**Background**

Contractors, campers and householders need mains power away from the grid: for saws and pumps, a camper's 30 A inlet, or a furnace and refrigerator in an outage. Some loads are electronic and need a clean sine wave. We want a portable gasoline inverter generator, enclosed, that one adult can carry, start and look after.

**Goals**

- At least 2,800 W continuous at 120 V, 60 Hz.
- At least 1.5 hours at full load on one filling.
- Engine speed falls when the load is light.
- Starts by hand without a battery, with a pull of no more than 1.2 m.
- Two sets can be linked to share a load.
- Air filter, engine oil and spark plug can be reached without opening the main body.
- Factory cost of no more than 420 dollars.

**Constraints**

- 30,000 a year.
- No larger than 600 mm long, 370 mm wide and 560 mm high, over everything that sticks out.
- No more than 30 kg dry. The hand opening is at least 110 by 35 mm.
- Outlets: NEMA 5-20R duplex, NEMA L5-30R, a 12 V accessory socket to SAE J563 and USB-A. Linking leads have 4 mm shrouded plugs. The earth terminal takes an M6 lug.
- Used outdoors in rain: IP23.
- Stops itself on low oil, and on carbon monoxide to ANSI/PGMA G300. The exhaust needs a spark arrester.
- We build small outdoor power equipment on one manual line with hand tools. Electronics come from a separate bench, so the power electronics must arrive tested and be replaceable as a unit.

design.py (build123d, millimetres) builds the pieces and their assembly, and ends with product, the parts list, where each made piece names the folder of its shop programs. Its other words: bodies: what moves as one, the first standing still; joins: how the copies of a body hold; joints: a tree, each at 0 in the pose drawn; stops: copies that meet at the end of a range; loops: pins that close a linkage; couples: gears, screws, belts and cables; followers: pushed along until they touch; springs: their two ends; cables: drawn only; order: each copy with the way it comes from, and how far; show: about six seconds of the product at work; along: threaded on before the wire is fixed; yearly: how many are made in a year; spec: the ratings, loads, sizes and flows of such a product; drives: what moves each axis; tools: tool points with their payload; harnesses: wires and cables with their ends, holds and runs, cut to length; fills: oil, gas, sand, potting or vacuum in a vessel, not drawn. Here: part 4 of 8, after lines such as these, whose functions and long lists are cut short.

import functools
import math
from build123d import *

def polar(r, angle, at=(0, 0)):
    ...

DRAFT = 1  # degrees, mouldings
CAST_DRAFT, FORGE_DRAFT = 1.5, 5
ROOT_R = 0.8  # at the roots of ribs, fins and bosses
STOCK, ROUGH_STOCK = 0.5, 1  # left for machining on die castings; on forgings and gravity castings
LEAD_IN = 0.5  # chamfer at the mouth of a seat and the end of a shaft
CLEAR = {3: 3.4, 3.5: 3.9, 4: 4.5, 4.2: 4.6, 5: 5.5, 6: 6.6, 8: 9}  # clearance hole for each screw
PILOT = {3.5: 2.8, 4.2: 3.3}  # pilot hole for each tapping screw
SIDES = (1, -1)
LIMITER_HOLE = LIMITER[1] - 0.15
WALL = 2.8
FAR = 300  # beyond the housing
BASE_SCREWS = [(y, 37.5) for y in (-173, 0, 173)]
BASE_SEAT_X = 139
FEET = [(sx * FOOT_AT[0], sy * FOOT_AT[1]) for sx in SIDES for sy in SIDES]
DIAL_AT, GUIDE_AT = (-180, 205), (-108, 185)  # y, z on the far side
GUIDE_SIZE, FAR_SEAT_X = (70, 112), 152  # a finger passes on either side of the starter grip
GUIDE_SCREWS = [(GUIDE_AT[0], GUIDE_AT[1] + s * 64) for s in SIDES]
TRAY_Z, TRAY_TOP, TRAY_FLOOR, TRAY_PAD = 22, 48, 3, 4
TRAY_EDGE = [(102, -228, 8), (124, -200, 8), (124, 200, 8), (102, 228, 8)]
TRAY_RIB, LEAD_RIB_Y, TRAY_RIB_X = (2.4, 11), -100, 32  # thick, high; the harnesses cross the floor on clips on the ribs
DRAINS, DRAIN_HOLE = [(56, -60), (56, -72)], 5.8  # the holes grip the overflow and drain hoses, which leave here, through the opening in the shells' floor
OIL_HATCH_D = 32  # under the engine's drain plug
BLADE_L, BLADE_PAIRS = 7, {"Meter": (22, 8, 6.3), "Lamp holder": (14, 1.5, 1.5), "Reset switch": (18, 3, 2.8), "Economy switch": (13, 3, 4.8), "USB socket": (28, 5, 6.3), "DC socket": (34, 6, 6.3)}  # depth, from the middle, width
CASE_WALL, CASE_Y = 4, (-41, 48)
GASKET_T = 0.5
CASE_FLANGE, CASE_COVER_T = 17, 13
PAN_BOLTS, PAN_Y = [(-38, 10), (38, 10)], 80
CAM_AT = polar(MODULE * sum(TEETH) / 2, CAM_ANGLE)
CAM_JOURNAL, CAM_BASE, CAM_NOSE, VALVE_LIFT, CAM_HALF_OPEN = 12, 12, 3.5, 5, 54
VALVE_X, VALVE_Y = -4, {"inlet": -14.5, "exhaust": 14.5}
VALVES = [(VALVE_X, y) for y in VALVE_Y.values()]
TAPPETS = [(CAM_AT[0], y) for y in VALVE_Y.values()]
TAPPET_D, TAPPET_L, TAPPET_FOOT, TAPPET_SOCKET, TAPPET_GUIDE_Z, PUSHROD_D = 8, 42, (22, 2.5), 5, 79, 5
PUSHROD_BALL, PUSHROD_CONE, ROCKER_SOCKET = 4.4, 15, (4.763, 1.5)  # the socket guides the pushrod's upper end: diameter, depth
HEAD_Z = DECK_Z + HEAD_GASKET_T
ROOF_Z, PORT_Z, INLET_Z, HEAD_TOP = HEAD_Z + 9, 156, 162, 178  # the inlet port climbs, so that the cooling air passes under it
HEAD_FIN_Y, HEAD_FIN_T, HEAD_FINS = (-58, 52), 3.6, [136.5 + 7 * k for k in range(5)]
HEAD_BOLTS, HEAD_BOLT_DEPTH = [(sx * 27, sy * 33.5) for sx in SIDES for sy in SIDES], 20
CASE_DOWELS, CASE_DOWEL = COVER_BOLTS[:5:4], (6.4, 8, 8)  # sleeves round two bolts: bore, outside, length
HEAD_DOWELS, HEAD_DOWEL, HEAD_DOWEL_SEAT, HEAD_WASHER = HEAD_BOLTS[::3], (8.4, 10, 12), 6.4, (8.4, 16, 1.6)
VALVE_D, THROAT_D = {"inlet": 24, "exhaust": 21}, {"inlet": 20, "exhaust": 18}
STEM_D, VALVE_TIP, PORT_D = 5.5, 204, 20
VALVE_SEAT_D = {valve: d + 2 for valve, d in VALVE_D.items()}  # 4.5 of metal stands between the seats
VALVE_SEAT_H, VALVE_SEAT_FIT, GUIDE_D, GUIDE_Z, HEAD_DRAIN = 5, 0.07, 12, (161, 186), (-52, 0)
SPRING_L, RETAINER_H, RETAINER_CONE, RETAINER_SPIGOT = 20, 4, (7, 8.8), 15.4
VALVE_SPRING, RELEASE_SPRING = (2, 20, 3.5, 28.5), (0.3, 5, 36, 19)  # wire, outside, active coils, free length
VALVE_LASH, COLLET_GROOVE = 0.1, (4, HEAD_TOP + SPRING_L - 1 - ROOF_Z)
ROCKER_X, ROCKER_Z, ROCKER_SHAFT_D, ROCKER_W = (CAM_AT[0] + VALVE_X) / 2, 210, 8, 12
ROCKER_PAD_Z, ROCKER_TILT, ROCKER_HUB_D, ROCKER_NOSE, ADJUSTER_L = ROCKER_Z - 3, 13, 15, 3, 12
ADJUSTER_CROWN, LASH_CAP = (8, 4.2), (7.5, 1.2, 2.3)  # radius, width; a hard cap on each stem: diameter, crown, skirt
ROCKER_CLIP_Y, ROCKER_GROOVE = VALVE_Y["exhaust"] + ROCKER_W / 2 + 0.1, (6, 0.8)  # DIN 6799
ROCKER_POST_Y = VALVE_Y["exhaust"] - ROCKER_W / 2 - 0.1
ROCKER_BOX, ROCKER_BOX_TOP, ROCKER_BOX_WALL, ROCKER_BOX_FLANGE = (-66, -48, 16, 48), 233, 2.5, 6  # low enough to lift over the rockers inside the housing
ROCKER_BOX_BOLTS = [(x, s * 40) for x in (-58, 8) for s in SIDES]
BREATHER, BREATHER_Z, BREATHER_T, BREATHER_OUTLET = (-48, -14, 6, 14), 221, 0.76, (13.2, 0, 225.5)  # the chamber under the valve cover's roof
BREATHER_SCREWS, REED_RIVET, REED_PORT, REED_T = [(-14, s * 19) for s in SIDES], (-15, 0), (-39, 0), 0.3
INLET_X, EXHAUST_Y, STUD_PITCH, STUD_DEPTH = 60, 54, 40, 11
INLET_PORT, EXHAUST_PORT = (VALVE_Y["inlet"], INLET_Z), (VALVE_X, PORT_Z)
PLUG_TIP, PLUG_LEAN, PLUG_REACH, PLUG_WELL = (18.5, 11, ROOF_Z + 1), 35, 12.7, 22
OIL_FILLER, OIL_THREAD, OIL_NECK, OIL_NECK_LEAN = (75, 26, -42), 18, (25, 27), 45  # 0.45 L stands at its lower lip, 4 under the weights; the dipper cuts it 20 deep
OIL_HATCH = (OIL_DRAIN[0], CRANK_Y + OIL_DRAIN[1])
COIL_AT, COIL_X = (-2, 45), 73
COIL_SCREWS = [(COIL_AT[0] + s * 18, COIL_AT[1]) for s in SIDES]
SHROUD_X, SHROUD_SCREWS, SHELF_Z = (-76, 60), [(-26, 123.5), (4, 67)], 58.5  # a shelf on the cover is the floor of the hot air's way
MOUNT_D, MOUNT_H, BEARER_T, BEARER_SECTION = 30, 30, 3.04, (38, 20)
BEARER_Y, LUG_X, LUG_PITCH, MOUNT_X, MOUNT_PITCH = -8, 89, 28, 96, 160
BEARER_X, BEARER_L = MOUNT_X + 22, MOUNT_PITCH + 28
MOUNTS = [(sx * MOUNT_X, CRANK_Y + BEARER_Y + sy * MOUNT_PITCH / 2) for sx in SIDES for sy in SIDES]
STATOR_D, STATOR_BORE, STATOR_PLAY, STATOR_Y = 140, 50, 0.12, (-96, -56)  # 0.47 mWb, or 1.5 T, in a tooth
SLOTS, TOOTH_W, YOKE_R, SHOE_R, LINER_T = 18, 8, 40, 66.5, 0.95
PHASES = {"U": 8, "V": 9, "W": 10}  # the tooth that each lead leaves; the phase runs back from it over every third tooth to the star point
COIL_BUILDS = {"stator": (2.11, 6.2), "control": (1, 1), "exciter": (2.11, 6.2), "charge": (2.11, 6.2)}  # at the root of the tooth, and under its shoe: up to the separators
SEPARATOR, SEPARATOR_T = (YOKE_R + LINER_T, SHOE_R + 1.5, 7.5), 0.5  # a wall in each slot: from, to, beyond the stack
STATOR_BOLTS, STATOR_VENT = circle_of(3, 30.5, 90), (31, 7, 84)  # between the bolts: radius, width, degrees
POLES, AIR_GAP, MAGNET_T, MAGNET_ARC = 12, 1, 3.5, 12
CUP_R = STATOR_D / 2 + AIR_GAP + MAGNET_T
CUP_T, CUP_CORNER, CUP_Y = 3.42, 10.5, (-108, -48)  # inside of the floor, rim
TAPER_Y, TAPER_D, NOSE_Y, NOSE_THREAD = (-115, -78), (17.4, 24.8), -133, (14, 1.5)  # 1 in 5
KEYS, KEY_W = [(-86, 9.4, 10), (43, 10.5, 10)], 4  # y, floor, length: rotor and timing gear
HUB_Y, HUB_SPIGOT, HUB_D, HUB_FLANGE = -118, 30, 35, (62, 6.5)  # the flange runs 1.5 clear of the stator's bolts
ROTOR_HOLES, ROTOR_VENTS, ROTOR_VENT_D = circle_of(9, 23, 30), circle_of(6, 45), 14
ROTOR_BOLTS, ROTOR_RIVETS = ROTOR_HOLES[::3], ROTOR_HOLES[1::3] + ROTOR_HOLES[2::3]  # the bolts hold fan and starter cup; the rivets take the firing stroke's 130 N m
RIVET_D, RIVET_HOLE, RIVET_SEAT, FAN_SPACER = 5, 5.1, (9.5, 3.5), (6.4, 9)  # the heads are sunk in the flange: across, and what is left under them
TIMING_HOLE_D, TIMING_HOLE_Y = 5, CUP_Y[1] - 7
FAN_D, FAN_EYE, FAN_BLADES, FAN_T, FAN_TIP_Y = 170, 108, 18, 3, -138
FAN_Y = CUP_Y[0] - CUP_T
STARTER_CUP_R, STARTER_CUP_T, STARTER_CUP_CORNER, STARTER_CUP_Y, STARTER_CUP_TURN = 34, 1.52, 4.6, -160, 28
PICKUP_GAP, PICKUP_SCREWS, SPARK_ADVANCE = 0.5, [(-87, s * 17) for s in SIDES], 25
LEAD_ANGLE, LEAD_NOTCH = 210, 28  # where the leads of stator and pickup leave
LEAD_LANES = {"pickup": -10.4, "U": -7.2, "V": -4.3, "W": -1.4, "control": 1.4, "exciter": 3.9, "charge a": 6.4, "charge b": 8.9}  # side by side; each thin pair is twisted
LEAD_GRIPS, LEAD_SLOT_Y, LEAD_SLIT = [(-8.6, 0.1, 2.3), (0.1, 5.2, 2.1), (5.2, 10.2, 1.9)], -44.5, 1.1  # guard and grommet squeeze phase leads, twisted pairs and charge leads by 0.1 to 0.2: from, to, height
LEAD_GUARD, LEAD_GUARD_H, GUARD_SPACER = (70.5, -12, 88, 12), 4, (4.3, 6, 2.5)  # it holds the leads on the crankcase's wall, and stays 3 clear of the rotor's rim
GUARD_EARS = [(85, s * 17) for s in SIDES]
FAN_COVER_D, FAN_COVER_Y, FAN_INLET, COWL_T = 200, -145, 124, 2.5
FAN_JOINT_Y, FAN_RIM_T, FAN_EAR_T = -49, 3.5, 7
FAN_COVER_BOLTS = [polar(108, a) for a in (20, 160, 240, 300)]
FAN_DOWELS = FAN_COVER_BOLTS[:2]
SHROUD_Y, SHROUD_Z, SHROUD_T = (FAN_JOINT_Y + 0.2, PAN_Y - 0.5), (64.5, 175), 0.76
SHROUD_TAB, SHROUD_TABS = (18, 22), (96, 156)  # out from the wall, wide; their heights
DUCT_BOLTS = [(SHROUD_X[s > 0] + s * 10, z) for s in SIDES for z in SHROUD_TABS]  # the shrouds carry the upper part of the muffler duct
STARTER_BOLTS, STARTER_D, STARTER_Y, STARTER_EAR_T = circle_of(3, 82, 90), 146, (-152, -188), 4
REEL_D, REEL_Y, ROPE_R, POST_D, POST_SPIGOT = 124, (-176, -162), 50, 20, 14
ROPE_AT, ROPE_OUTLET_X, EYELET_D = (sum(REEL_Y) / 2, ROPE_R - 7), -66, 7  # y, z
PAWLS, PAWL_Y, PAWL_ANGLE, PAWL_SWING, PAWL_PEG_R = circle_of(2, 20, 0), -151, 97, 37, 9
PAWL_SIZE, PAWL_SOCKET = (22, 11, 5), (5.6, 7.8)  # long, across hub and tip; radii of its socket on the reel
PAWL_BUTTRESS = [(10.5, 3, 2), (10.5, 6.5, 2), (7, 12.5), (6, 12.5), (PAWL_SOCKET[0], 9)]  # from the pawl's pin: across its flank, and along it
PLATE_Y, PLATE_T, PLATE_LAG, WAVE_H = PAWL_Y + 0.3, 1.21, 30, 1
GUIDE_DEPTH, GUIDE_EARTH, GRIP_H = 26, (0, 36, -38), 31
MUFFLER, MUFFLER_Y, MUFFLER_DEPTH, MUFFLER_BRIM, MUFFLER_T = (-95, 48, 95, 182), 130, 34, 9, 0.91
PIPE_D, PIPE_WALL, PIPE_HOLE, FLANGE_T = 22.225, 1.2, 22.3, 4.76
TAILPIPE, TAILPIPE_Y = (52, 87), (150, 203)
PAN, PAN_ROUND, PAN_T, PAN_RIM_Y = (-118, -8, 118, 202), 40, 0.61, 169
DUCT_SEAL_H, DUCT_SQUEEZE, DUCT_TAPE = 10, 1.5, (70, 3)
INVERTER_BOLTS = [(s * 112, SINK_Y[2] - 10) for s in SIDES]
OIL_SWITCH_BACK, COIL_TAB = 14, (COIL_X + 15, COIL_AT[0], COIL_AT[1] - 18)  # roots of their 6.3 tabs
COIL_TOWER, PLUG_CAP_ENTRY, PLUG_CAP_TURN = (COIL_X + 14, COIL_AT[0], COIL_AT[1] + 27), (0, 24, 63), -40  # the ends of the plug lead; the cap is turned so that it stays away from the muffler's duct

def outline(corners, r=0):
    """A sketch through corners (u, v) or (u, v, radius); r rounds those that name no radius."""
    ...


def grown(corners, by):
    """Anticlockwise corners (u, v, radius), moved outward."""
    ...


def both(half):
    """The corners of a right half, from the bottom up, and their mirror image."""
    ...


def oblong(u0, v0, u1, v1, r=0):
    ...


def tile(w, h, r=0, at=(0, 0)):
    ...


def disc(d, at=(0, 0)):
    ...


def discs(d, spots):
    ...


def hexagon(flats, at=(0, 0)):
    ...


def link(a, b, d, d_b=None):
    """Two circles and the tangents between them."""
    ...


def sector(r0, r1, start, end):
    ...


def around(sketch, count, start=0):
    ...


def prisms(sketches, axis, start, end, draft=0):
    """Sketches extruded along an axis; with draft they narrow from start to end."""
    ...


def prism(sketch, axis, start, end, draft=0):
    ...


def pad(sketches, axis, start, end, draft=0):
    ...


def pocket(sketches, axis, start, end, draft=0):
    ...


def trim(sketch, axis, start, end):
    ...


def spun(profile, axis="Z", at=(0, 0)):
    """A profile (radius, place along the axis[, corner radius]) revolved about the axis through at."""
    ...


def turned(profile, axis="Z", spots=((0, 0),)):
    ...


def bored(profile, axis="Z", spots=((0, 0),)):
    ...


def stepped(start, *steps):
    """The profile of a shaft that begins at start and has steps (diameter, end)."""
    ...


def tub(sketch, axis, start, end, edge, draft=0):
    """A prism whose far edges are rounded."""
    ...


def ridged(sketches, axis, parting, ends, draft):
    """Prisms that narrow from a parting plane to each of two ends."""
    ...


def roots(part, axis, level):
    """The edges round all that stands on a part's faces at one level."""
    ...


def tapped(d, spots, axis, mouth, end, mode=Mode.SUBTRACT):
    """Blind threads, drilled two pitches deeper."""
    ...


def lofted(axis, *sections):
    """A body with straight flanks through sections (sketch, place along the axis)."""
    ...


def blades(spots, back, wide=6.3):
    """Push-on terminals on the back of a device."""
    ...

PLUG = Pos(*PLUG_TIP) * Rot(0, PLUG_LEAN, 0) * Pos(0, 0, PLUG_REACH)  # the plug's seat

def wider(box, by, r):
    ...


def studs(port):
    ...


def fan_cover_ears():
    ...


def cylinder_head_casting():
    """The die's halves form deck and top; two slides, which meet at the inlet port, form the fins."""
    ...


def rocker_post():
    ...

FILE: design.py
def make_cylinder_head():
    with BuildPart() as p:
        add(cylinder_head_casting())
        with BuildPart(mode=Mode.SUBTRACT):  # from the deck
            pad(tile(FAR, FAR), "Z", HEAD_Z, 0)
            for d, at in zip(VALVE_SEAT_D.values(), VALVES):
                turned(stepped(ROOF_Z, (d, ROOF_Z + VALVE_SEAT_H), (GUIDE_D, HEAD_TOP + 2)), "Z", [at])
            pad(discs(CLEAR[8], HEAD_BOLTS), "Z", HEAD_Z, HEAD_TOP)
            pad(discs(HEAD_DOWEL[1] + 0.03, HEAD_DOWELS), "Z", HEAD_Z, HEAD_Z + HEAD_DOWEL_SEAT)
        with BuildPart(mode=Mode.SUBTRACT):  # from the top
            pad((tile(FAR, FAR) - rocker_post()).face(), "Z", HEAD_TOP, FAR)
            pad([*discs(CLEAR[6], TAPPETS), disc(CLEAR[8], HEAD_DRAIN)], "Z", HEAD_TOP - 8, HEAD_TOP)
            tapped(6, ROCKER_BOX_BOLTS, "Z", HEAD_TOP, HEAD_TOP - STUD_DEPTH, Mode.ADD)
        with BuildPart(mode=Mode.SUBTRACT):  # flanges, rocker shaft and plug
            pad(tile(FAR, 2 * FAR), "X", INLET_X, FAR)
            pad(tile(FAR, 2 * FAR), "Y", EXHAUST_Y, FAR)
            tapped(6, studs(INLET_PORT), "X", INLET_X, INLET_X - STUD_DEPTH, Mode.ADD)
            tapped(6, studs(EXHAUST_PORT), "Y", EXHAUST_Y, EXHAUST_Y - STUD_DEPTH, Mode.ADD)
            pad(disc(ROCKER_SHAFT_D, (ROCKER_X, ROCKER_Z)), "Y", -ROCKER_POST_Y, ROCKER_POST_Y)
            add(PLUG * spun(stepped(-PLUG_REACH - 6, (10, 0), (PLUG_WELL, 60))))
    return p.part


def pressed_edge(r, end, way, stock):
    """The chamfer of a sintered bush ends in a land, so that the punch has no feather edge."""
    return [(r + stock, end - way * LEAD_IN), (r - 0.15, end - way * LEAD_IN), (r - 0.15 - LEAD_IN, end)]


def valve_seat_profile(valve, stock=0):
    r, rim, throat = (VALVE_SEAT_D[valve] + VALVE_SEAT_FIT) / 2, VALVE_D[valve] / 2, THROAT_D[valve] / 2  # the hot head lets go of 0.04 of the fit
    return [(rim, 0), (r + stock, 0), *pressed_edge(r, VALVE_SEAT_H, 1, stock), (throat, VALVE_SEAT_H), (throat, rim - throat)]


def make_inlet_seat():
    with BuildPart() as p:
        turned(valve_seat_profile("inlet"))
    return p.part


def make_exhaust_seat():
    with BuildPart() as p:
        turned(valve_seat_profile("exhaust"))
    return p.part


def valve_guide_profile(stock=0):
    r, bore, long = GUIDE_D / 2 + 0.025, STEM_D / 2 - stock, GUIDE_Z[1] - GUIDE_Z[0]
    return [(bore, 0), *pressed_edge(r, 0, -1, stock)[::-1], *pressed_edge(r, long, 1, stock), (bore, long)]


def make_valve_guide():
    with BuildPart() as p:
        turned(valve_guide_profile())
    return p.part


def valve_profile(valve):
    """Drawn from the outer edge of its seat."""
    stem, tip, (neck, groove) = STEM_D / 2 - 0.02, VALVE_TIP - ROOF_Z, COLLET_GROOVE
    rim, throat = VALVE_D[valve] / 2, THROAT_D[valve] / 2
    return [(0, -1), (rim, -1), (rim, 0), (throat, rim - throat), (stem, 4, 5), (stem, groove), (neck / 2, groove), (neck / 2, groove + RETAINER_H),
            (stem, groove + RETAINER_H), (stem, tip - 0.3), (stem - 0.3, tip), (0, tip)]


def make_inlet_valve():
    with BuildPart() as p:
        turned(valve_profile("inlet"))
    return p.part


def make_exhaust_valve():
    with BuildPart() as p:
        turned(valve_profile("exhaust"))
    return p.part


def make_lash_cap():
    """Drawn from the valve's tip."""
    d, crown, skirt = LASH_CAP
    with BuildPart() as p:
        turned([(0, 0), (STEM_D / 2, 0), (STEM_D / 2, -skirt), (d / 2, -skirt), (d / 2, crown, 0.4), (0, crown)])
    return p.part


def make_stem_seal():
    """Drawn from the top of the guide."""
    grip, lip = GUIDE_D / 2 - 0.2, STEM_D / 2 - 0.2
    with BuildPart() as p:
        turned([(grip, -5), (grip + 1.7, -5), (grip + 1.7, 1, 1), (4.6, 1.5), (4.2, 3.5), (lip, 3.5), (lip, 0.5), (lip + 0.3, 0), (grip, 0)])
    return p.part


def collet_cone():
    return [(RETAINER_CONE[0] / 2, -1), (RETAINER_CONE[0] / 2, 0.2), (RETAINER_CONE[0] / 2 + 0.2, 0.2), (RETAINER_CONE[1] / 2, RETAINER_H - 1)]


def make_spring_retainer():
    spigot, rim = RETAINER_SPIGOT / 2, VALVE_SPRING[1] / 2
    with BuildPart() as p:
        turned([*collet_cone()[::-1], (spigot, -1), (spigot, 0), (rim, 0), (rim, 2), (6.5, RETAINER_H - 1)])
    return p.part


def make_valve_collet():
    with BuildPart() as p:
        turned([(COLLET_GROOVE[0] / 2, -1), *collet_cone(), (COLLET_GROOVE[0] / 2, RETAINER_H - 1)])
        trim(oblong(-5, 0.3, 5, 5), "Z", -1, RETAINER_H)
    return p.part


def tappet_profile(stock=0):
    (foot, thick), r, socket = TAPPET_FOOT, TAPPET_D / 2 - 0.02 + stock, PUSHROD_D / 2 + 0.05
    return [(0, -stock), (foot / 2, -stock, 0.5), (foot / 2, thick, 0.5), (r, thick, 0.8 - stock), (r, TAPPET_L, 0.4 + stock), (socket, TAPPET_L), (socket, TAPPET_L - TAPPET_SOCKET, 1), (0, TAPPET_L - TAPPET_SOCKET)]


def make_tappet():
    with BuildPart() as p:
        turned(tappet_profile())
    return p.part


def pushrod_profile():
    """Its ball ends level with the rocker shaft, where the socket's swing moves it least sideways."""
    long, r, ball = ROCKER_Z - (CAM_AT[1] + CAM_BASE + TAPPET_L - TAPPET_SOCKET), PUSHROD_D / 2, PUSHROD_BALL / 2
    tip = ball * math.tan(math.radians(45 - PUSHROD_CONE / 2))
    return [(0, 0), (r, 0, 1.5), (r, long - (r - tip) / math.tan(math.radians(PUSHROD_CONE))), (tip, long, ball), (0, long)]


def make_pushrod():
    with BuildPart() as p:
        turned(pushrod_profile())
    return p.part


def rocker_outline():
    arm, under, mouth = VALVE_X - ROCKER_X, ROCKER_PAD_Z - ROCKER_Z, -ROCKER_SOCKET[1]
    return (outline([(-arm - 5, mouth, 1), (5 - arm, mouth, 5), (11 - arm, under, 5), (arm + 5, under, 1), (arm + 5, ROCKER_NOSE, 1), (arm - 6, ROCKER_NOSE), (0, 7, 8), (-arm - 5, 2.5, 1)]) + disc(ROCKER_HUB_D)).face()


def rocker_arm_blank():
    with BuildPart() as p:
        pad(rocker_outline(), "Y", -4.5, 4.5)
        pad(disc(ROCKER_HUB_D - 2), "Y", -ROCKER_W / 2, ROCKER_W / 2)
        pocket(disc(ROCKER_SHAFT_D - 0.2), "Y", -ROCKER_W, ROCKER_W)
    return p.part


def make_rocker_arm():
    """Drawn about its shaft."""
    with BuildPart() as p:
        add(rocker_arm_blank())
        pocket(disc(ROCKER_SHAFT_D), "Y", -ROCKER_W, ROCKER_W)
        pocket(disc(5, (VALVE_X - ROCKER_X, 0)), "Z", -8, 8)
        with Locations((ROCKER_X - VALVE_X, 0, -ROCKER_SOCKET[0] / 2)):
            Sphere(ROCKER_SOCKET[0] / 2, mode=Mode.SUBTRACT)
    return p.part


def rocker_shaft_profile():
    end, r = ROCKER_CLIP_Y + 3, ROCKER_SHAFT_D / 2 - 0.015
    return [(r - LEAD_IN, -end), (r, LEAD_IN - end), (r, end - LEAD_IN), (r - LEAD_IN, end)]


def make_rocker_shaft():
    profile, (d, wide) = rocker_shaft_profile(), ROCKER_GROOVE
    with BuildPart() as p:
        turned([(0, profile[0][1]), *profile, (0, profile[-1][1])], "Y")
        for s in SIDES:
            bored([(d / 2, s * ROCKER_CLIP_Y), (d, s * ROCKER_CLIP_Y), (d, s * (ROCKER_CLIP_Y + wide)), (d / 2, s * (ROCKER_CLIP_Y + wide))], "Y")
    return p.part


def make_adjusting_screw():
    """Its crowned end bears within 0.2 of the valve's axis over the whole lift."""
    crown, wide = ADJUSTER_CROWN
    slope = math.asin(wide / 2 / crown)
    corner = crown * math.tan(slope / 2)
    with BuildPart() as p:
        turned([(0, -ADJUSTER_L), (corner, -ADJUSTER_L, crown), (2.5, (2.5 - corner) * math.tan(slope) - ADJUSTER_L), (2.5, 0), (0, 0)])
        pocket(hexagon(2.5), "Z", 0, -3)
    return p.part


def rocker_dome(by):
    """The valve cover's outline above its flange: a cross that leaves the corners to the bolts."""
    x0, _, x1, y = ROCKER_BOX
    half = [(x1 - 18, y - 1, 8), (x1 - 18, y - 17, 6), (x1 - 1, y - 17, 8)]
    right = [(u, -v, r) for u, v, r in half] + half[::-1]
    return outline(grown(right + [(x0 + x1 - u, v, r) for u, v, r in right[::-1]], by))


def rocker_room():
    return tub(rocker_dome(-ROCKER_BOX_WALL), "Z", HEAD_TOP + GASKET_T - STOCK, ROCKER_BOX_TOP - ROCKER_BOX_WALL, 1, CAST_DRAFT)

def make_valve_cover_gasket():
    with BuildPart() as p:
        pad(wider(ROCKER_BOX, 0, 8), "Z", 0, GASKET_T)
        pocket([rocker_dome(-ROCKER_BOX_WALL), *discs(CLEAR[6], ROCKER_BOX_BOLTS)], "Z", 0, GASKET_T)
    return p.part


def valve_cover_casting():
    face, roof = HEAD_TOP + GASKET_T - STOCK, ROCKER_BOX_TOP - ROCKER_BOX_WALL
    with BuildPart() as p:
        pad(wider(ROCKER_BOX, 0, 8), "Z", face, face + STOCK + ROCKER_BOX_FLANGE, 2)
        add(tub(rocker_dome(0), "Z", face, ROCKER_BOX_TOP, 3.5, CAST_DRAFT))
        fillet(roots(p, "Z", face + STOCK + ROCKER_BOX_FLANGE), 2 * ROOT_R)
        add(rocker_room(), mode=Mode.SUBTRACT)
        # The breather's chamber, with a baffle between reed and outlet
        pad([oblong(BREATHER[0] - 2.5, BREATHER[1] - 2.5, BREATHER[2] + 6, BREATHER[3] + 2.5, 0.5), *discs(9, BREATHER_SCREWS)], "Z", BREATHER_Z, roof, -2)
        add(tub(wider(BREATHER, 0, 2), "Z", BREATHER_Z, roof, ROOT_R, 3), mode=Mode.SUBTRACT)
        pad(link((-6, BREATHER[1] - 0.5), (-6, 6), 2), "Z", BREATHER_Z, roof, -2)
        pad([tile(2.5, 52, 1, (x, 0)) for x in range(-40, 0, 10)], "Z", ROCKER_BOX_TOP, ROCKER_BOX_TOP + 1.5, 5)
        fillet(roots(p, "Z", ROCKER_BOX_TOP), ROOT_R)
        pocket(discs(6.2, ROCKER_BOX_BOLTS), "Z", face, face + STOCK + ROCKER_BOX_FLANGE, 4)
        pocket(discs(3.1, BREATHER_SCREWS), "Z", BREATHER_Z, BREATHER_Z + 6, 3)
    return p.part


def make_valve_cover():
    face, (x, *outlet) = HEAD_TOP + GASKET_T, BREATHER_OUTLET
    with BuildPart() as p:
        add(valve_cover_casting())
        pocket(tile(FAR, FAR), "Z", face, 0)
        pocket(discs(CLEAR[6], ROCKER_BOX_BOLTS), "Z", face, face + ROCKER_BOX_FLANGE)
        tapped(4, BREATHER_SCREWS, "Z", BREATHER_Z, BREATHER_Z + 8.5)
        bored(stepped(x + 3, (10, x), (6, BREATHER[2] - 2)), "X", [outlet])
    return p.part


def make_breather_plate():
    x0, _, x1, y = BREATHER
    with BuildPart() as p:
        pad(oblong(x0 - 2.5, -y - 10, x1 + 3, y + 10, 6), "Z", 0, BREATHER_T)
        pocket([*discs(CLEAR[4], BREATHER_SCREWS), disc(7, REED_PORT), *discs(2.1, reed_rivets()), disc(1.2, (x1 - 4, 0))], "Z", 0, BREATHER_T)  # the last lets the oil run back
    return p.part


def reed_rivets():
    return [(REED_RIVET[0], REED_RIVET[1] + s * 4) for s in SIDES]


def make_breather_reed():
    """It lets the crankcase breathe out, and shuts as the piston rises."""
    root, tip = REED_RIVET[0], REED_PORT[0] - 5.5
    half = [(root + 4, 8, 2), (root - 4, 8, 2), (root - 7, 5, 2), (tip, 5, 4.5)]
    with BuildPart() as p:
        pad(outline(half + [(x, -y, r) for x, y, r in half[::-1]]), "Z", 0, REED_T)
        pocket(discs(2.1, reed_rivets()), "Z", 0, REED_T)
    return p.part


def make_rivet(d, grip):
    head = [(d / 2, 0), (0.875 * d, 0), (0.6 * d, 0.6 * d, 0.8 * d), (0, 0.6 * d)]
    with BuildPart() as p:
        turned([(r, -grip - z, *blend) for r, z, *blend in head[::-1]] + head)
    return p.part


def make_spark_plug():
    with BuildPart() as p:
        turned(stepped(-PLUG_REACH - 2.5, (2.5, -PLUG_REACH), (10, 0), (15, 8), (10.5, 38), (4, 46)))
        pad(hexagon(16), "Z", 8, 15)
    return p.part


def make_plug_cap():
    with BuildPart() as p:
        turned([(5.05, 24), (8.5, 24), (8.5, 72, 4), (0, 72), (0, 46), (2, 46), (2, 38), (5.05, 38)])
        pad(disc(11, PLUG_CAP_ENTRY[::2]), "Y", 0, PLUG_CAP_ENTRY[1])
    return p.part


def make_dipstick():
    with BuildPart() as p:
        turned(stepped(-12, (OIL_THREAD, 1.6), (26, 4.5)))
        pocket(list((disc(OIL_THREAD - 6.5) - tile(2.6, OIL_THREAD)).faces()), "Z", 4.5, -9.5, DRAFT)
        add(tub(tile(2.6, 23, 0.8), "Z", 4.5, 19, 0.5, 0.75))
        add(lofted("Z", (tile(3, 7, 0.8), -12), (tile(1.8, 4.6, 0.6), -40)))
    return p.part


def make_oil_switch():
    with BuildPart() as p:
        turned(stepped(-40, (13.5, -10), (16, 0), (10, OIL_SWITCH_BACK)))
        blades([(0, 0)], OIL_SWITCH_BACK + BLADE_L)
        pad(hexagon(21), "Z", 0, 6)
    return p.part


def make_ignition_coil():
    with BuildPart() as p:
        pad(link(*COIL_SCREWS, 12), "X", COIL_X, COIL_X + 3)
        add(tub(tile(24, 36, 6, COIL_AT), "X", COIL_X, COIL_X + 23, 4))
        pad(disc(11, COIL_TOWER[:2]), "Z", COIL_AT[1], COIL_TOWER[2])
        blades([COIL_TAB[:2]], COIL_TAB[2])
        pocket(discs(CLEAR[5], COIL_SCREWS), "X", COIL_X, COIL_X + 3)
    return p.part


def sheet_angle(long, high, thick, wide, at=0):
    """A sheet bent square along y, with round corners: its outer edge at x = at, one leg along -x, the other along +z."""
    pad(Pos(at, 0) * outline([(-long, 0), (0, 0, 2 * thick), (0, high), (-thick, high), (-thick, thick, thick), (-long, thick)]), "Y", -wide / 2, wide / 2)
    trim(oblong(at - long, -wide / 2, at + long, wide / 2, thick), "Z", 0, high)
    trim(oblong(-wide / 2, -high, wide / 2, high, thick), "X", at - long, at)


def bearer_holes():
    return [hole for s in SIDES for hole in (disc(CLEAR[8], (LUG_X, s * LUG_PITCH / 2)), disc(CLEAR[6], (MOUNT_X, s * MOUNT_PITCH / 2)))]


def make_engine_bearer():
    with BuildPart() as p:
        sheet_angle(*BEARER_SECTION, BEARER_T, BEARER_L, BEARER_X)
        pocket(bearer_holes(), "Z", 0, BEARER_T)
    return p.part


def make_engine_mount():
    with BuildPart() as p:
        turned([(0, -12), (3, -12), (3, 0), (MOUNT_D / 2, 0), (MOUNT_D / 2, 3), (MOUNT_D / 2 - 3, MOUNT_H / 2, 12), (MOUNT_D / 2, MOUNT_H - 3), (MOUNT_D / 2, MOUNT_H), (3, MOUNT_H), (3, MOUNT_H + 12), (0, MOUNT_H + 12)])
    return p.part


def tray_wells():
    return prisms(discs(MOUNT_D - 3, MOUNTS) + discs(16.5, INVERTER_BOLTS), "Z", TRAY_Z, TRAY_TOP - TRAY_PAD, DRAFT)


def make_base_tray():
    edge, floor, side = both(TRAY_EDGE), TRAY_Z + TRAY_FLOOR, TRAY_EDGE[1][0]
    with BuildPart() as p:
        pad(outline(edge), "Z", TRAY_TOP, TRAY_Z, DRAFT)
        add(tub(outline(grown(edge, -3)), "Z", TRAY_TOP, floor, 2 * ROOT_R, DRAFT), mode=Mode.SUBTRACT)
        pad([tile(2 * side - 4, TRAY_RIB[0], 0, (0, y)) for y in (FEET[1][1], LEAD_RIB_Y, MOUNTS[1][1], 47, MOUNTS[0][1], FEET[0][1])], "Z", floor, floor + TRAY_RIB[1], DRAFT)
        pad([tile(TRAY_RIB[0], 2 * TRAY_EDGE[-1][1] - 4, 0, (x, 0)) for x in (-MOUNT_X, -TRAY_RIB_X, TRAY_RIB_X, MOUNT_X)], "Z", floor, floor + TRAY_RIB[1], DRAFT)
        pad(discs(MOUNT_D + 3, MOUNTS) + discs(22, INVERTER_BOLTS), "Z", floor, TRAY_TOP, DRAFT)
        pad(discs(13, FEET), "Z", floor, floor + 12, DRAFT)
        for s in SIDES:
            pad(discs(13, BASE_SCREWS), "X", s * (side - 2.5), s * (BASE_SEAT_X - WALL), DRAFT)
            pocket(discs(7, BASE_SCREWS), "X", s * (side - 4), s * BASE_SEAT_X)
        add(tray_wells(), mode=Mode.SUBTRACT)
        pocket(discs(LIMITER_HOLE, MOUNTS + INVERTER_BOLTS) + discs(7, FEET) + discs(DRAIN_HOLE, DRAINS) + [disc(OIL_HATCH_D, OIL_HATCH)], "Z", TRAY_Z, TRAY_TOP)
    return p.part


# ---------------------------------------------------------------- alternator, fan and starter

def make_stator_core():
    r, wide, span = STATOR_VENT
    vent = sector(r - wide / 2, r + wide / 2, -span / 2, span / 2) + discs(wide, [polar(r, s * span / 2) for s in SIDES])
    with BuildPart() as p:
        pad([disc(2 * YOKE_R), *around(oblong(YOKE_R - 2, -TOOTH_W / 2, SHOE_R + 1, TOOTH_W / 2), SLOTS), *around(sector(SHOE_R, STATOR_D / 2, -8, 8), SLOTS)], "Y", *STATOR_Y)
        pocket([disc(STATOR_BORE), *discs(CLEAR[6], STATOR_BOLTS), *around(vent.face(), len(STATOR_BOLTS), 30)], "Y", *STATOR_Y)
    return p.part


def stator_star(by, reach):
    """Yoke and teeth, grown by so much."""
    return (disc(2 * (YOKE_R + by)) + around(oblong(YOKE_R - 2, -TOOTH_W / 2 - by, reach, TOOTH_W / 2 + by), SLOTS)).face()


def make_stator_insulator():
    """Moulded over the core in one piece; drawn from the middle of the stack."""
    half, taper = (STATOR_Y[1] - STATOR_Y[0]) / 2, 0.55
    with BuildPart() as p:
        add(ridged(stator_star(LINER_T, SHOE_R - 1), "Y", 0, [s * (half + LINER_T) for s in SIDES], taper))
        add(ridged(around(oblong(SHOE_R - 1.8, -8.5, SHOE_R + 0.4, 8.5), SLOTS), "Y", 0, [s * (half + 7) for s in SIDES], taper))
        add(Pos(0, -sum(STATOR_Y) / 2) * make_stator_core(), mode=Mode.SUBTRACT)
        pocket(disc(2 * YOKE_R - 4), "Y", -half - 7, half + 7)
    return p.part


def make_slot_separator():
    """Drawn flat, with x along the slot's depth."""
    inner, outer, beyond = SEPARATOR
    half = (STATOR_Y[1] - STATOR_Y[0]) / 2 + beyond
    with BuildPart() as p:
        pad(oblong(inner, -half, outer, half, 1), "Z", 0, SEPARATOR_T)
    return p.part


def tooth_coil(kind):
    """Round the tooth on +x; drawn from the middle of the stack."""
    long, wide = STATOR_Y[1] - STATOR_Y[0] + 2 * LINER_T, TOOTH_W + 2 * LINER_T
    turns = lambda build, x: (tile(long + 2 * build, wide + 2 * build, build + 0.5), x)
    with BuildPart() as p:
        add(lofted("X", *map(turns, COIL_BUILDS[kind], (YOKE_R + 1.5, SHOE_R - 1.8))))
        pocket(tile(long, wide), "X", YOKE_R, SHOE_R)
    return p.part


def make_stator_coil():
    return tooth_coil("stator")


def make_control_coil():
    return tooth_coil("control")


def make_exciter_coil():
    return tooth_coil("exciter")


def make_charge_coil():
    return tooth_coil("charge")


def drawn_cup(r, floor, rim, thick, corner):
    """The profile of a cup along y: inner radius, the inside of its floor, its rim."""
    under = floor - math.copysign(thick, rim - floor)
    return [(0, floor), (r, floor, corner), (r, rim), (r + thick, rim), (r + thick, under, corner + thick), (0, under)]


def rotor_holes():
    return [disc(HUB_SPIGOT + 0.1), *discs(CLEAR[6], ROTOR_BOLTS), *discs(RIVET_HOLE, ROTOR_RIVETS), *discs(ROTOR_VENT_D, ROTOR_VENTS)]


def make_rotor_cup():
    with BuildPart() as p:
        turned(drawn_cup(CUP_R, *CUP_Y, CUP_T, CUP_CORNER), "Y")
        pocket(rotor_holes(), "Y", FAN_Y, CUP_Y[0])
        add(prism(disc(TIMING_HOLE_D, (TIMING_HOLE_Y, 0)), "X", 2 - CUP_R, -CUP_R - 5).rotate(Axis.Y, -SPARK_ADVANCE), mode=Mode.SUBTRACT)  # the pickup reads this hole
    return p.part


def make_magnet():
    with BuildPart() as p:
        pad(sector(CUP_R - MAGNET_T, CUP_R - 0.03, -MAGNET_ARC / 2, MAGNET_ARC / 2), "Y", *STATOR_Y)
    return p.part


def hub_profiles():
    """Spigot and flange from the front; boss and taper from the rear."""
    (small, large), floor, spigot = TAPER_Y, CUP_Y[0], HUB_SPIGOT / 2 - 0.02
    return ([(spigot - LEAD_IN, HUB_Y), (spigot, HUB_Y + LEAD_IN), (spigot, floor), (HUB_FLANGE[0] / 2, floor)],
            [(HUB_D / 2 - LEAD_IN, large), (HUB_D / 2, large - LEAD_IN), (HUB_D / 2, floor + HUB_FLANGE[1], 1), (HUB_FLANGE[0] / 2, floor + HUB_FLANGE[1])],
            [(TAPER_D[1] / 2, large), (TAPER_D[0] / 2, small), (TAPER_D[0] / 2, HUB_Y)])


def make_rotor_hub():
    front, rear, bore = hub_profiles()
    with BuildPart() as p:
        turned(front + rear[::-1] + bore, "Y")
        pocket(oblong(-KEY_W / 2, 0, KEY_W / 2, KEYS[0][1] + KEY_W + 0.1), "Y", HUB_Y, TAPER_Y[1])
        pocket(discs(6, ROTOR_BOLTS) + discs(RIVET_HOLE, ROTOR_RIVETS), "Y", CUP_Y[0], CUP_Y[0] + HUB_FLANGE[1] + 1)
        pocket(discs(RIVET_SEAT[0], ROTOR_RIVETS), "Y", CUP_Y[0] + RIVET_SEAT[1], TAPER_Y[1])
    return p.part


def make_fan():
    blade = [(FAN_EYE / 2, 0), (FAN_EYE / 4 + FAN_D / 4, -11), (FAN_D / 2 - 0.5, -19)]  # swept back
    front, back = ([polar(r, a + s * math.degrees(1.3 / r)) for r, a in blade] for s in SIDES)
    section = Face(Wire([Edge.make_three_point_arc(*front), Edge.make_line(front[2], back[2]), Edge.make_three_point_arc(*back[::-1]), Edge.make_line(back[0], front[0])]))
    with BuildPart() as p:
        pad(disc(FAN_D), "Y", FAN_Y, FAN_Y - FAN_T)
        pad(around(section, FAN_BLADES), "Y", FAN_Y - FAN_T, FAN_TIP_Y, DRAFT / 2)
        pocket([disc(HUB_SPIGOT + 0.2), *discs(FAN_SPACER[1] + 0.2, ROTOR_HOLES), *discs(ROTOR_VENT_D, ROTOR_VENTS)], "Y", FAN_Y, FAN_Y - FAN_T)
    return p.part


def starter_cup_holes():
    return [hole.rotate(Axis.Z, -STARTER_CUP_TURN) for hole in (disc(HUB_SPIGOT + 0.2), *discs(CLEAR[6], ROTOR_HOLES))]


def starter_window():
    return outline([(STARTER_CUP_Y - 1, -11, 0.8), (PAWL_Y + 2, -11), (PAWL_Y + 2, 11), (STARTER_CUP_Y - 1, 11, 0.8)], 2)


def make_starter_cup():
    floor = FAN_Y - FAN_T - STARTER_CUP_T
    window = prism(starter_window(), "X", 25, 45)
    with BuildPart() as p:
        turned(drawn_cup(STARTER_CUP_R, floor, STARTER_CUP_Y, STARTER_CUP_T, STARTER_CUP_CORNER), "Y")
        pocket(starter_cup_holes(), "Y", floor, FAN_Y)
        add([window.rotate(Axis.Y, 90 * k) for k in range(4)], mode=Mode.SUBTRACT)
    return p.part


def make_pickup_coil():
    with BuildPart() as p:
        pad(link(*PICKUP_SCREWS, 11), "Y", FAN_JOINT_Y, FAN_JOINT_Y - 2)
        pad(oblong(-94, -9, -CUP_R - CUP_T - 3, 9, 2), "Y", FAN_JOINT_Y, TIMING_HOLE_Y - 7)
        pad(disc(5, (TIMING_HOLE_Y, 0)), "X", -CUP_R - CUP_T - PICKUP_GAP, -90)
        pocket(discs(CLEAR[5], PICKUP_SCREWS), "Y", FAN_JOINT_Y, FAN_JOINT_Y - 2)
    return p.part


def lead_size(lane):
    return LEAD_GRIPS[0 if lane in PHASES else 2 if "charge" in lane else 1][2]


def lead_slots():
    """A hole for each lead or pair, slit toward the crankcase, so that the grommet is pushed on over the laid leads."""
    return [(disc(lead_size(lane), (LEAD_SLOT_Y, off)) + oblong(LEAD_SLOT_Y, off - LEAD_SLIT / 2, CASE_Y[0], off + LEAD_SLIT / 2)).face() for lane, off in LEAD_LANES.items()]


def guard_channels():
    return prisms([oblong(CASE_Y[0] - high, start, CASE_Y[0], end) for start, end, high in LEAD_GRIPS], "X", LEAD_GUARD[0] - 1, FAN_COVER_D / 2)


def make_lead_guard():
    """It bridges the stator's leads where they pass the rotor's rim; drawn on +x."""
    wall = CASE_Y[0]
    with BuildPart() as p:
        add(tub(wider(LEAD_GUARD, 0, 1.2), "Y", wall, wall - LEAD_GUARD_H, 0.6, DRAFT))
        pad([link((r, off), (r - 6, off / 2), 10.5) for r, off in GUARD_EARS], "Y", wall, wall - GUARD_SPACER[2], DRAFT)
        add(guard_channels(), mode=Mode.SUBTRACT)
        pocket(discs(GUARD_SPACER[1] - 0.1, GUARD_EARS), "Y", wall, wall - GUARD_SPACER[2])
    return p.part


def make_lead_grommet():
    """It fills the notch in the crankcase's bell; drawn on +x."""
    r, half = FAN_COVER_D / 2, math.degrees(LEAD_NOTCH / FAN_COVER_D)
    with BuildPart() as p:
        pad((sector(r - FAN_RIM_T - 2, r + 2, -20, 20) & tile(FAR, LEAD_NOTCH - 0.4)).face(), "Y", FAN_JOINT_Y, CASE_Y[0])
        pad(sector(r + 0.4, r + 2.2, -half - 1.5, half + 1.5), "Y", FAN_JOINT_Y, CASE_Y[0])
        pad(sector(r - FAN_RIM_T - 2.4, r - FAN_RIM_T - 0.6, -half - 1.5, half + 1.5), "Y", FAN_JOINT_Y, CASE_Y[0] - 1)
        pocket(lead_slots(), "X", r + 3, r - 10)
    return p.part


def fan_cowl(by):
    """The drum round the fan and the duct to the fins, or what lies that far inside them."""
    face, top, front = FAN_JOINT_Y + STOCK, SHROUD_Z[1] + COWL_T, FAN_COVER_Y + 6 + by
    slope = prism(outline([(face, 30), (face, top - by), (face - 15 + by / 2, top - 1 - by, 10 - by), (CUP_Y[0] - 4 + by / 2, 108 - by, 10 + by), (front, 106 - by, 8 - by), (front, 30)]), "X", -FAR, FAR)
    duct = prism(oblong(SHROUD_X[0] - COWL_T + by, 40, SHROUD_X[1] + COWL_T - by, FAR), "Y", face, FAN_COVER_Y, 1.2)
    return [tub(disc(FAN_COVER_D - 2 * by), "Y", face, FAN_COVER_Y + by, 9 - by, 1.2), (duct & slope).solid()]


def fan_cover_casting():
    face = FAN_JOINT_Y + STOCK
    with BuildPart() as p:
        add(fan_cowl(0))
        pad(fan_cover_ears(), "Y", face, FAN_JOINT_Y - FAN_EAR_T, 2)
        pad(discs(12, STARTER_BOLTS), "Y", FAN_COVER_Y + 1, STARTER_Y[0], 2)
        add(fan_cowl(COWL_T), mode=Mode.SUBTRACT)
        pocket(disc(FAN_INLET), "Y", FAN_COVER_Y + COWL_T, FAN_COVER_Y, 6)
        pocket(discs(6.2, FAN_COVER_BOLTS), "Y", face, FAN_JOINT_Y - FAN_EAR_T, 3.5)
        pocket(discs(4.7, STARTER_BOLTS), "Y", STARTER_Y[0], FAN_COVER_Y + COWL_T, 3)
    return p.part


def make_fan_cover():
    with BuildPart() as p:
        add(fan_cover_casting())
        pocket(tile(2 * FAR, 2 * FAR), "Y", FAN_JOINT_Y, 0)
        pocket(discs(CLEAR[6], FAN_COVER_BOLTS), "Y", FAN_JOINT_Y, FAN_JOINT_Y - FAN_EAR_T)
        pocket(discs(CASE_DOWEL[1] + 0.03, FAN_DOWELS), "Y", FAN_JOINT_Y, FAN_JOINT_Y - 5.5)
        pocket(discs(6, STARTER_BOLTS), "Y", FAN_COVER_Y + COWL_T, STARTER_Y[0])
    return p.part


def starter_room():
    return tub(disc(STARTER_D - 2 * COWL_T), "Y", STARTER_Y[0], STARTER_Y[1] + COWL_T, 2.5, DRAFT)


def post_hollow():
    return prism(disc(POST_D - 2 * COWL_T), "Y", STARTER_Y[1], PAWL_Y - 14, DRAFT)


def make_starter_case():
    (rim, end), floor, top = STARTER_Y, STARTER_Y[1] + COWL_T, PLATE_Y + PLATE_T
    with BuildPart() as p:
        add(tub(disc(STARTER_D), "Y", rim, end, 5, DRAFT))
        pad([link(at, (0.85 * at[0], 0.85 * at[1]), 15) for at in STARTER_BOLTS], "Y", rim, rim - STARTER_EAR_T, DRAFT)
        pad(disc(EYELET_D + 6, ROPE_AT), "X", ROPE_OUTLET_X, -45, -DRAFT)
        add(starter_room(), mode=Mode.SUBTRACT)
        slots = around(outline([(46, -2.6), (80, -4.6), (80, 4.6), (46, 2.6)]), 30, 6)
        pocket(slots[:11] + slots[13:], "Y", end, rim - 7, DRAFT)  # air inlets
        pad(disc(POST_D + 7), "Y", floor, floor + 1)
        pad(disc(POST_D), "Y", floor, PLATE_Y - WAVE_H, DRAFT / 2)
        pad(disc(POST_SPIGOT), "Y", PLATE_Y - WAVE_H, top)
        pad(around(sector(34.92, 37.5, -45, 45), 3), "Y", floor, floor + 7, DRAFT / 2)  # nest of the rewind spring
        add(post_hollow(), mode=Mode.SUBTRACT)
        pocket(disc(7), "Y", top, top - 13)
        pocket(disc(EYELET_D, ROPE_AT), "X", ROPE_OUTLET_X, -45)
        pocket(discs(LIMITER_HOLE, STARTER_BOLTS), "Y", rim, rim - STARTER_EAR_T)
    return p.part


def make_rope_eyelet():
    r = EYELET_D / 2 + 0.04
    with BuildPart() as p:
        turned([(2.4, -2.5, 0.6), (r, -2.5), (r, 0), (5, 0), (5, 1), (2.4, 1, 1)])
    return p.part


def make_rewind_spring():
    """The spiral spring in its keeper."""
    floor = STARTER_Y[1] + COWL_T
    with BuildPart() as p:
        turned([(15, floor), (35, floor), (35, floor + 8.5), (15, floor + 8.5)], "Y")
        for r in range(17, 33, 2):
            bored([(r, floor + 0.6), (r + 1.4, floor + 0.6), (r + 1.4, floor + 9), (r, floor + 9)], "Y")
        pad(sector(34, 37.5, 45.5, 74.5), "Y", floor, floor + 7)
    return p.part


def reel_hub():
    return (disc(POST_D + 7) & tile(POST_D + 5, 30)).face()


def make_spring_eye():
    """The inner end of the spiral spring, on the reel's hub."""
    floor = STARTER_Y[1] + COWL_T
    with BuildPart() as p:
        pad(disc(29.8), "Y", floor + 1.2, REEL_Y[0])
        pocket(reel_hub(), "Y", floor, REEL_Y[0])
    return p.part


def reel_hollow():
    (front, back), hub, drum = REEL_Y, POST_D / 2 + 3.5, ROPE_R - 13
    return spun([(hub, front), (hub + 0.3, back - 3), (drum - 0.3, back - 3), (drum, front)], "Y")


def pawl_socket():
    """It cups the pawl's hub, and runs on as a buttress that backs the pawl's flank against the pull of the rope."""
    (long, hub, tip), (inner, outer) = PAWL_SIZE, PAWL_SOCKET
    flank = 360 + PAWL_ANGLE - PAWL_SWING - math.degrees(math.acos((hub - tip) / 2 / long))
    buttress = outline([(inner, 0), (outer, 0), *PAWL_BUTTRESS]).rotate(Axis.Z, flank)
    return Pos(*PAWLS[0]) * (sector(inner, outer, 180, flank) + buttress).face()


def make_starter_reel():
    (front, back), r, floor = REEL_Y, REEL_D / 2, STARTER_Y[1] + COWL_T
    with BuildPart() as p:
        turned([(0, front), (r, front), (r, front + 2.7), (ROPE_R - 10, front + 3.5), (ROPE_R - 10, back - 3.5), (r, back - 2.7), (r, back), (0, back)], "Y")
        add(reel_hollow(), mode=Mode.SUBTRACT)
        pad(around(oblong(POST_D / 2 + 2, -1, ROPE_R - 12, 1), 6), "Y", back - 3, front + 1, DRAFT)  # the rope's knot lies between two of these
        pad(reel_hub(), "Y", front, floor + 1.2, DRAFT / 2)
        pad([*discs(5.9, PAWLS), *around(pawl_socket(), 2)], "Y", back, PAWL_Y, DRAFT / 2)  # pins and sockets of the pawls
        pocket(disc(POST_D + 0.25), "Y", floor, back, DRAFT / 2)
        pocket(disc(4.5, (0, ROPE_AT[0])), "Z", ROPE_R, ROPE_R - 15)
    return p.part


def pawl_outline():
    long, hub, tip = PAWL_SIZE
    return link((0, 0), polar(long, PAWL_ANGLE), hub, tip)


def make_starter_pawl():
    """Drawn about its pin."""
    with BuildPart() as p:
        pad(pawl_outline(), "Y", REEL_Y[1] + 0.1, PAWL_Y)
        pad(disc(4, polar(PAWL_PEG_R, PAWL_ANGLE)), "Y", PAWL_Y, PAWL_Y + 2)
        pocket(disc(6.1), "Y", REEL_Y[1], PAWL_Y)
    return p.part


def peg_way():
    """Where the first pawl's peg lies in the friction plate: drawn in, and swung out."""
    out = Vector(polar(PAWL_PEG_R, PAWL_ANGLE - PAWL_SWING, PAWLS[0])).rotate(Axis.Z, PLATE_LAG)
    return polar(PAWL_PEG_R, PAWL_ANGLE, PAWLS[0]), (out.X, out.Y)


def make_friction_plate():
    with BuildPart() as p:
        pad(disc(62), "Z", 0, PLATE_T)
        pocket([disc(POST_SPIGOT + 0.2), *around(link(*peg_way(), 4.15), 2)], "Z", 0, PLATE_T)
    return p.part


def guide_hollow():
    return tub(tile(GUIDE_SIZE[0] - 6, GUIDE_SIZE[1] - 6, 8), "Z", 3, -GUIDE_DEPTH, 3.5, 3)


def make_rope_guide():
    """Drawn with z out of its seat in the far shell."""
    (w, h), screws = GUIDE_SIZE, [(0, z - GUIDE_AT[1]) for _, z in GUIDE_SCREWS]
    r, floor, back = EYELET_D / 2, -GUIDE_DEPTH, -GUIDE_DEPTH - COWL_T
    with BuildPart() as p:
        add(tub(tile(w + 10, h + 32, 13.5), "Z", 0, 3, 1, DRAFT))
        add(tub(tile(w - 2, h - 2, 10), "Z", 0, back, 6, 3))
        pad(disc(9.5, GUIDE_EARTH[:2]), "Z", back, GUIDE_EARTH[2], 3)
        fillet(roots(p, "Z", 0) + roots(p, "Z", back), ROOT_R)
        add(guide_hollow(), mode=Mode.SUBTRACT)
        pocket(disc(PILOT[4.2] + 0.3, GUIDE_EARTH[:2]), "Z", GUIDE_EARTH[2], back, CAST_DRAFT)
        pocket(discs(CLEAR[4.2], screws), "Z", 0, 3, -4)
        bored([(0, floor), (r + 1.2, floor), (r, floor, 1.2), (r, back, 1.2), (r + 1.2, back), (0, back)])  # the eye is rounded for the rope
    return p.part


def grip_hollow():
    """Room for the knot."""
    return lofted("Z", (tile(8, 11, 3), 5), (tile(9, 18, 3.5), 13), (tile(13, 77, 5), 21), (tile(14, 80, 5.5), GRIP_H))

def make_starter_grip():
    """Drawn with z out from its nose."""
    with BuildPart() as p:
        add(lofted("Z", (tile(13, 14, 6), 0), (tile(16, 24, 7), 11), (tile(20, 84, 8), 18), (tile(21, 88, 9), GRIP_H - 7), (tile(19, 86, 8), GRIP_H)))
        add(grip_hollow(), mode=Mode.SUBTRACT)
        pocket(disc(4.5), "Z", 0, 5)
    return p.part


# ---------------------------------------------------------------- shrouds, exhaust and intake

def shroud_faces(side):
    """A shroud's wall (y, z), its roof (x, y), and its tabs (x, z) with the way each faces; each up to its bend."""
    wall, (low, top), (front, back), t = SHROUD_X[side > 0], SHROUD_Z, SHROUD_Y, SHROUD_T
    root, split, behind, (out, wide) = wall + 2 * side * t, VALVE_X + side * 0.2, HEAD_FIN_Y[1] - 3, SHROUD_TAB
    bell, flange, cover, arch = CASE_Y[0] + CASE_WALL + 2, CASE_Y[1] - CASE_FLANGE, CASE_Y[1] + CASE_COVER_T + 1.5, 63 if side > 0 else 88
    edge = [(bell, low), (bell, SHELF_Z), (flange, SHELF_Z), (flange, arch), (cover, arch), (cover, SHELF_Z - 2), (back, SHELF_Z - 2)]  # round bell, joint flange and shelf
    tabs = []
    for z in SHROUD_TABS:
        relief = [(back, wide / 2 + 2, 0.8), (PAN_Y - 3.5, wide / 2 + 2, 0.8), (PAN_Y - 3.5, wide / 2, 0.8), (PAN_Y - 2 * t, wide / 2, 0)]
        edge += [(y, z - off, r) for y, off, r in relief] + [(y, z + off, r) for y, off, r in relief[::-1]]
        tabs.append((outline([(root, z - wide / 2), (wall + side * out, z - wide / 2, 4), (wall + side * out, z + wide / 2, 4), (root, z + wide / 2)]), 1))
    edge += [(back, top - t, 0), (behind, top - t, 0), (behind, top - 3, 0.8)]
    if side > 0:  # round the inlet flange; an ear shuts the corner beside the fan's duct
        (y, z), ear = INLET_PORT, round(math.sqrt((FAN_COVER_D / 2) ** 2 - root ** 2)) + 2
        edge += [(y + 27.5, top - 3), (y + 27.5, z - 4.8, 7), (y, z - 17.7, 16), (y - 27.5, z - 4.8, 7), (y - 27.5, top - 3), (front, top - 3),
                 (front, ear + 2, 0.8), (front + 3.5, ear + 2, 0.8), (front + 3.5, ear, 0.8), (front + 2 * t, ear, 0), (front + 2 * t, low, 0)]
        tabs.append((outline([(root, low), (79, low, 1), (79, low + 3, 1), (root + 2, ear, 1), (root, ear)]), -1))
    else:
        edge += [(front, top - 3), (front, low)]
    return outline(edge, 1), outline([(wall - side * t, behind), (wall - side * t, back), (split, back, 1), (split, behind, 1)]), tabs


def shroud(side):
    wall, top, t = SHROUD_X[side > 0], SHROUD_Z[1], SHROUD_T
    plate, roof, tabs = shroud_faces(side)
    with BuildPart() as p:
        pad(plate, "X", wall, wall + side * t)
        pad(Pos(wall - side * t, top - t) * sector(t, 2 * t, 90 - 90 * side, 90), "Y", roof.bounding_box().min.Y, roof.bounding_box().max.Y)
        pad(roof, "Z", top, top + t)
        for tab_face, way in tabs:
            end, box = PAN_Y if way > 0 else SHROUD_Y[0], tab_face.bounding_box()
            pad(Pos(wall + 2 * side * t, end - 2 * way * t) * sector(t, 2 * t, 90 * way * (1 + side), 90 * way), "Z", box.min.Y, box.max.Y)
            pad(tab_face, "Y", end, end - way * t)
        pocket(discs(CLEAR[4], SHROUD_SCREWS), "X", wall, wall + side * t)
        pocket(discs(CLEAR[5], DUCT_BOLTS), "Y", PAN_Y, PAN_Y - t)
    return p.part


def make_right_shroud():
    return shroud(1)


def make_left_shroud():
    return shroud(-1)


def duct_section(by):
    return wider(PAN, by, PAN_ROUND + by)


def duct_form(by):
    """The drawn pan, or what lies that far inside it."""
    return tub(duct_section(-by), "Y", PAN_RIM_Y, PAN_Y + by, 8 - by)


def duct_holes():
    return [oblong(SHROUD_X[0], SHELF_Z, SHROUD_X[1], SHROUD_Z[1], 8), *discs(CLEAR[6], PAN_BOLTS), *discs(CLEAR[5], DUCT_BOLTS)]


def make_muffler_duct():
    with BuildPart() as p:
        add(duct_form(0))
        add(duct_form(PAN_T), mode=Mode.SUBTRACT)
        pocket(duct_holes(), "Y", PAN_Y, PAN_Y + PAN_T)
    return p.part


def make_duct_lining():
    wide, thick = DUCT_TAPE
    with BuildPart() as p:
        pad((duct_section(-PAN_T) - duct_section(-PAN_T - thick)).face(), "Y", PAN_Y + 9, PAN_Y + 9 + wide)
    return p.part


def make_duct_seal():
    band = lambda half: (duct_section(half - PAN_T / 2) - duct_section(-half - PAN_T / 2)).face()
    with BuildPart() as p:
        pad(band(2.9), "Y", PAN_RIM_Y + 1, PAN_RIM_Y + DUCT_SEAL_H)
        fillet(p.edges().filter_by(Plane.XZ), 2.4)
        pad(band(2), "Y", PAN_RIM_Y - 8, PAN_RIM_Y + 3)
        pocket(band(PAN_T / 2 - 0.1), "Y", PAN_RIM_Y - 8, PAN_RIM_Y)
    return p.part


def muffler_form(way, by, brim=MUFFLER_BRIM):
    """A pressed half with its brim, filled, out to so far under its outer face."""
    face, end = MUFFLER_Y + way * MUFFLER_T / 2, MUFFLER_Y + way * MUFFLER_DEPTH
    level = face + way * (MUFFLER_T - by)
    body = tub(wider(MUFFLER, -by, 32 - by), "Y", face - way * 10, end - way * by, 10 - by) + prism(muffler_brim(brim), "Y", face - way * 10, level)
    return body.fillet(4 + by, [e for e in body.edges() if abs(e.center().Y - level) < 1e-3 and muffler_brim(1).is_inside((e.center().X, e.center().Z))])


def muffler_brim(wide=MUFFLER_BRIM):
    return wider(MUFFLER, wide, 32 + wide)


def muffler_half(way, pipe):
    with BuildPart() as p:
        add(muffler_form(way, 0))
        add(muffler_form(way, MUFFLER_T, 2 * MUFFLER_BRIM), mode=Mode.SUBTRACT)
        pocket(disc(PIPE_HOLE, pipe), "Y", MUFFLER_Y, MUFFLER_Y + way * MUFFLER_DEPTH)
    return p.part


def make_muffler_front():
    return muffler_half(-1, EXHAUST_PORT)


def make_muffler_back():
    return muffler_half(1, TAILPIPE)


def make_muffler_baffle():
    with BuildPart() as p:
        pad(muffler_brim(), "Z", 0, MUFFLER_T)
        pocket(discs(5, [(-74 + 10 * i, 72 + 10 * k) for i in range(5) for k in range(5)]), "Z", 0, MUFFLER_T)
    return p.part
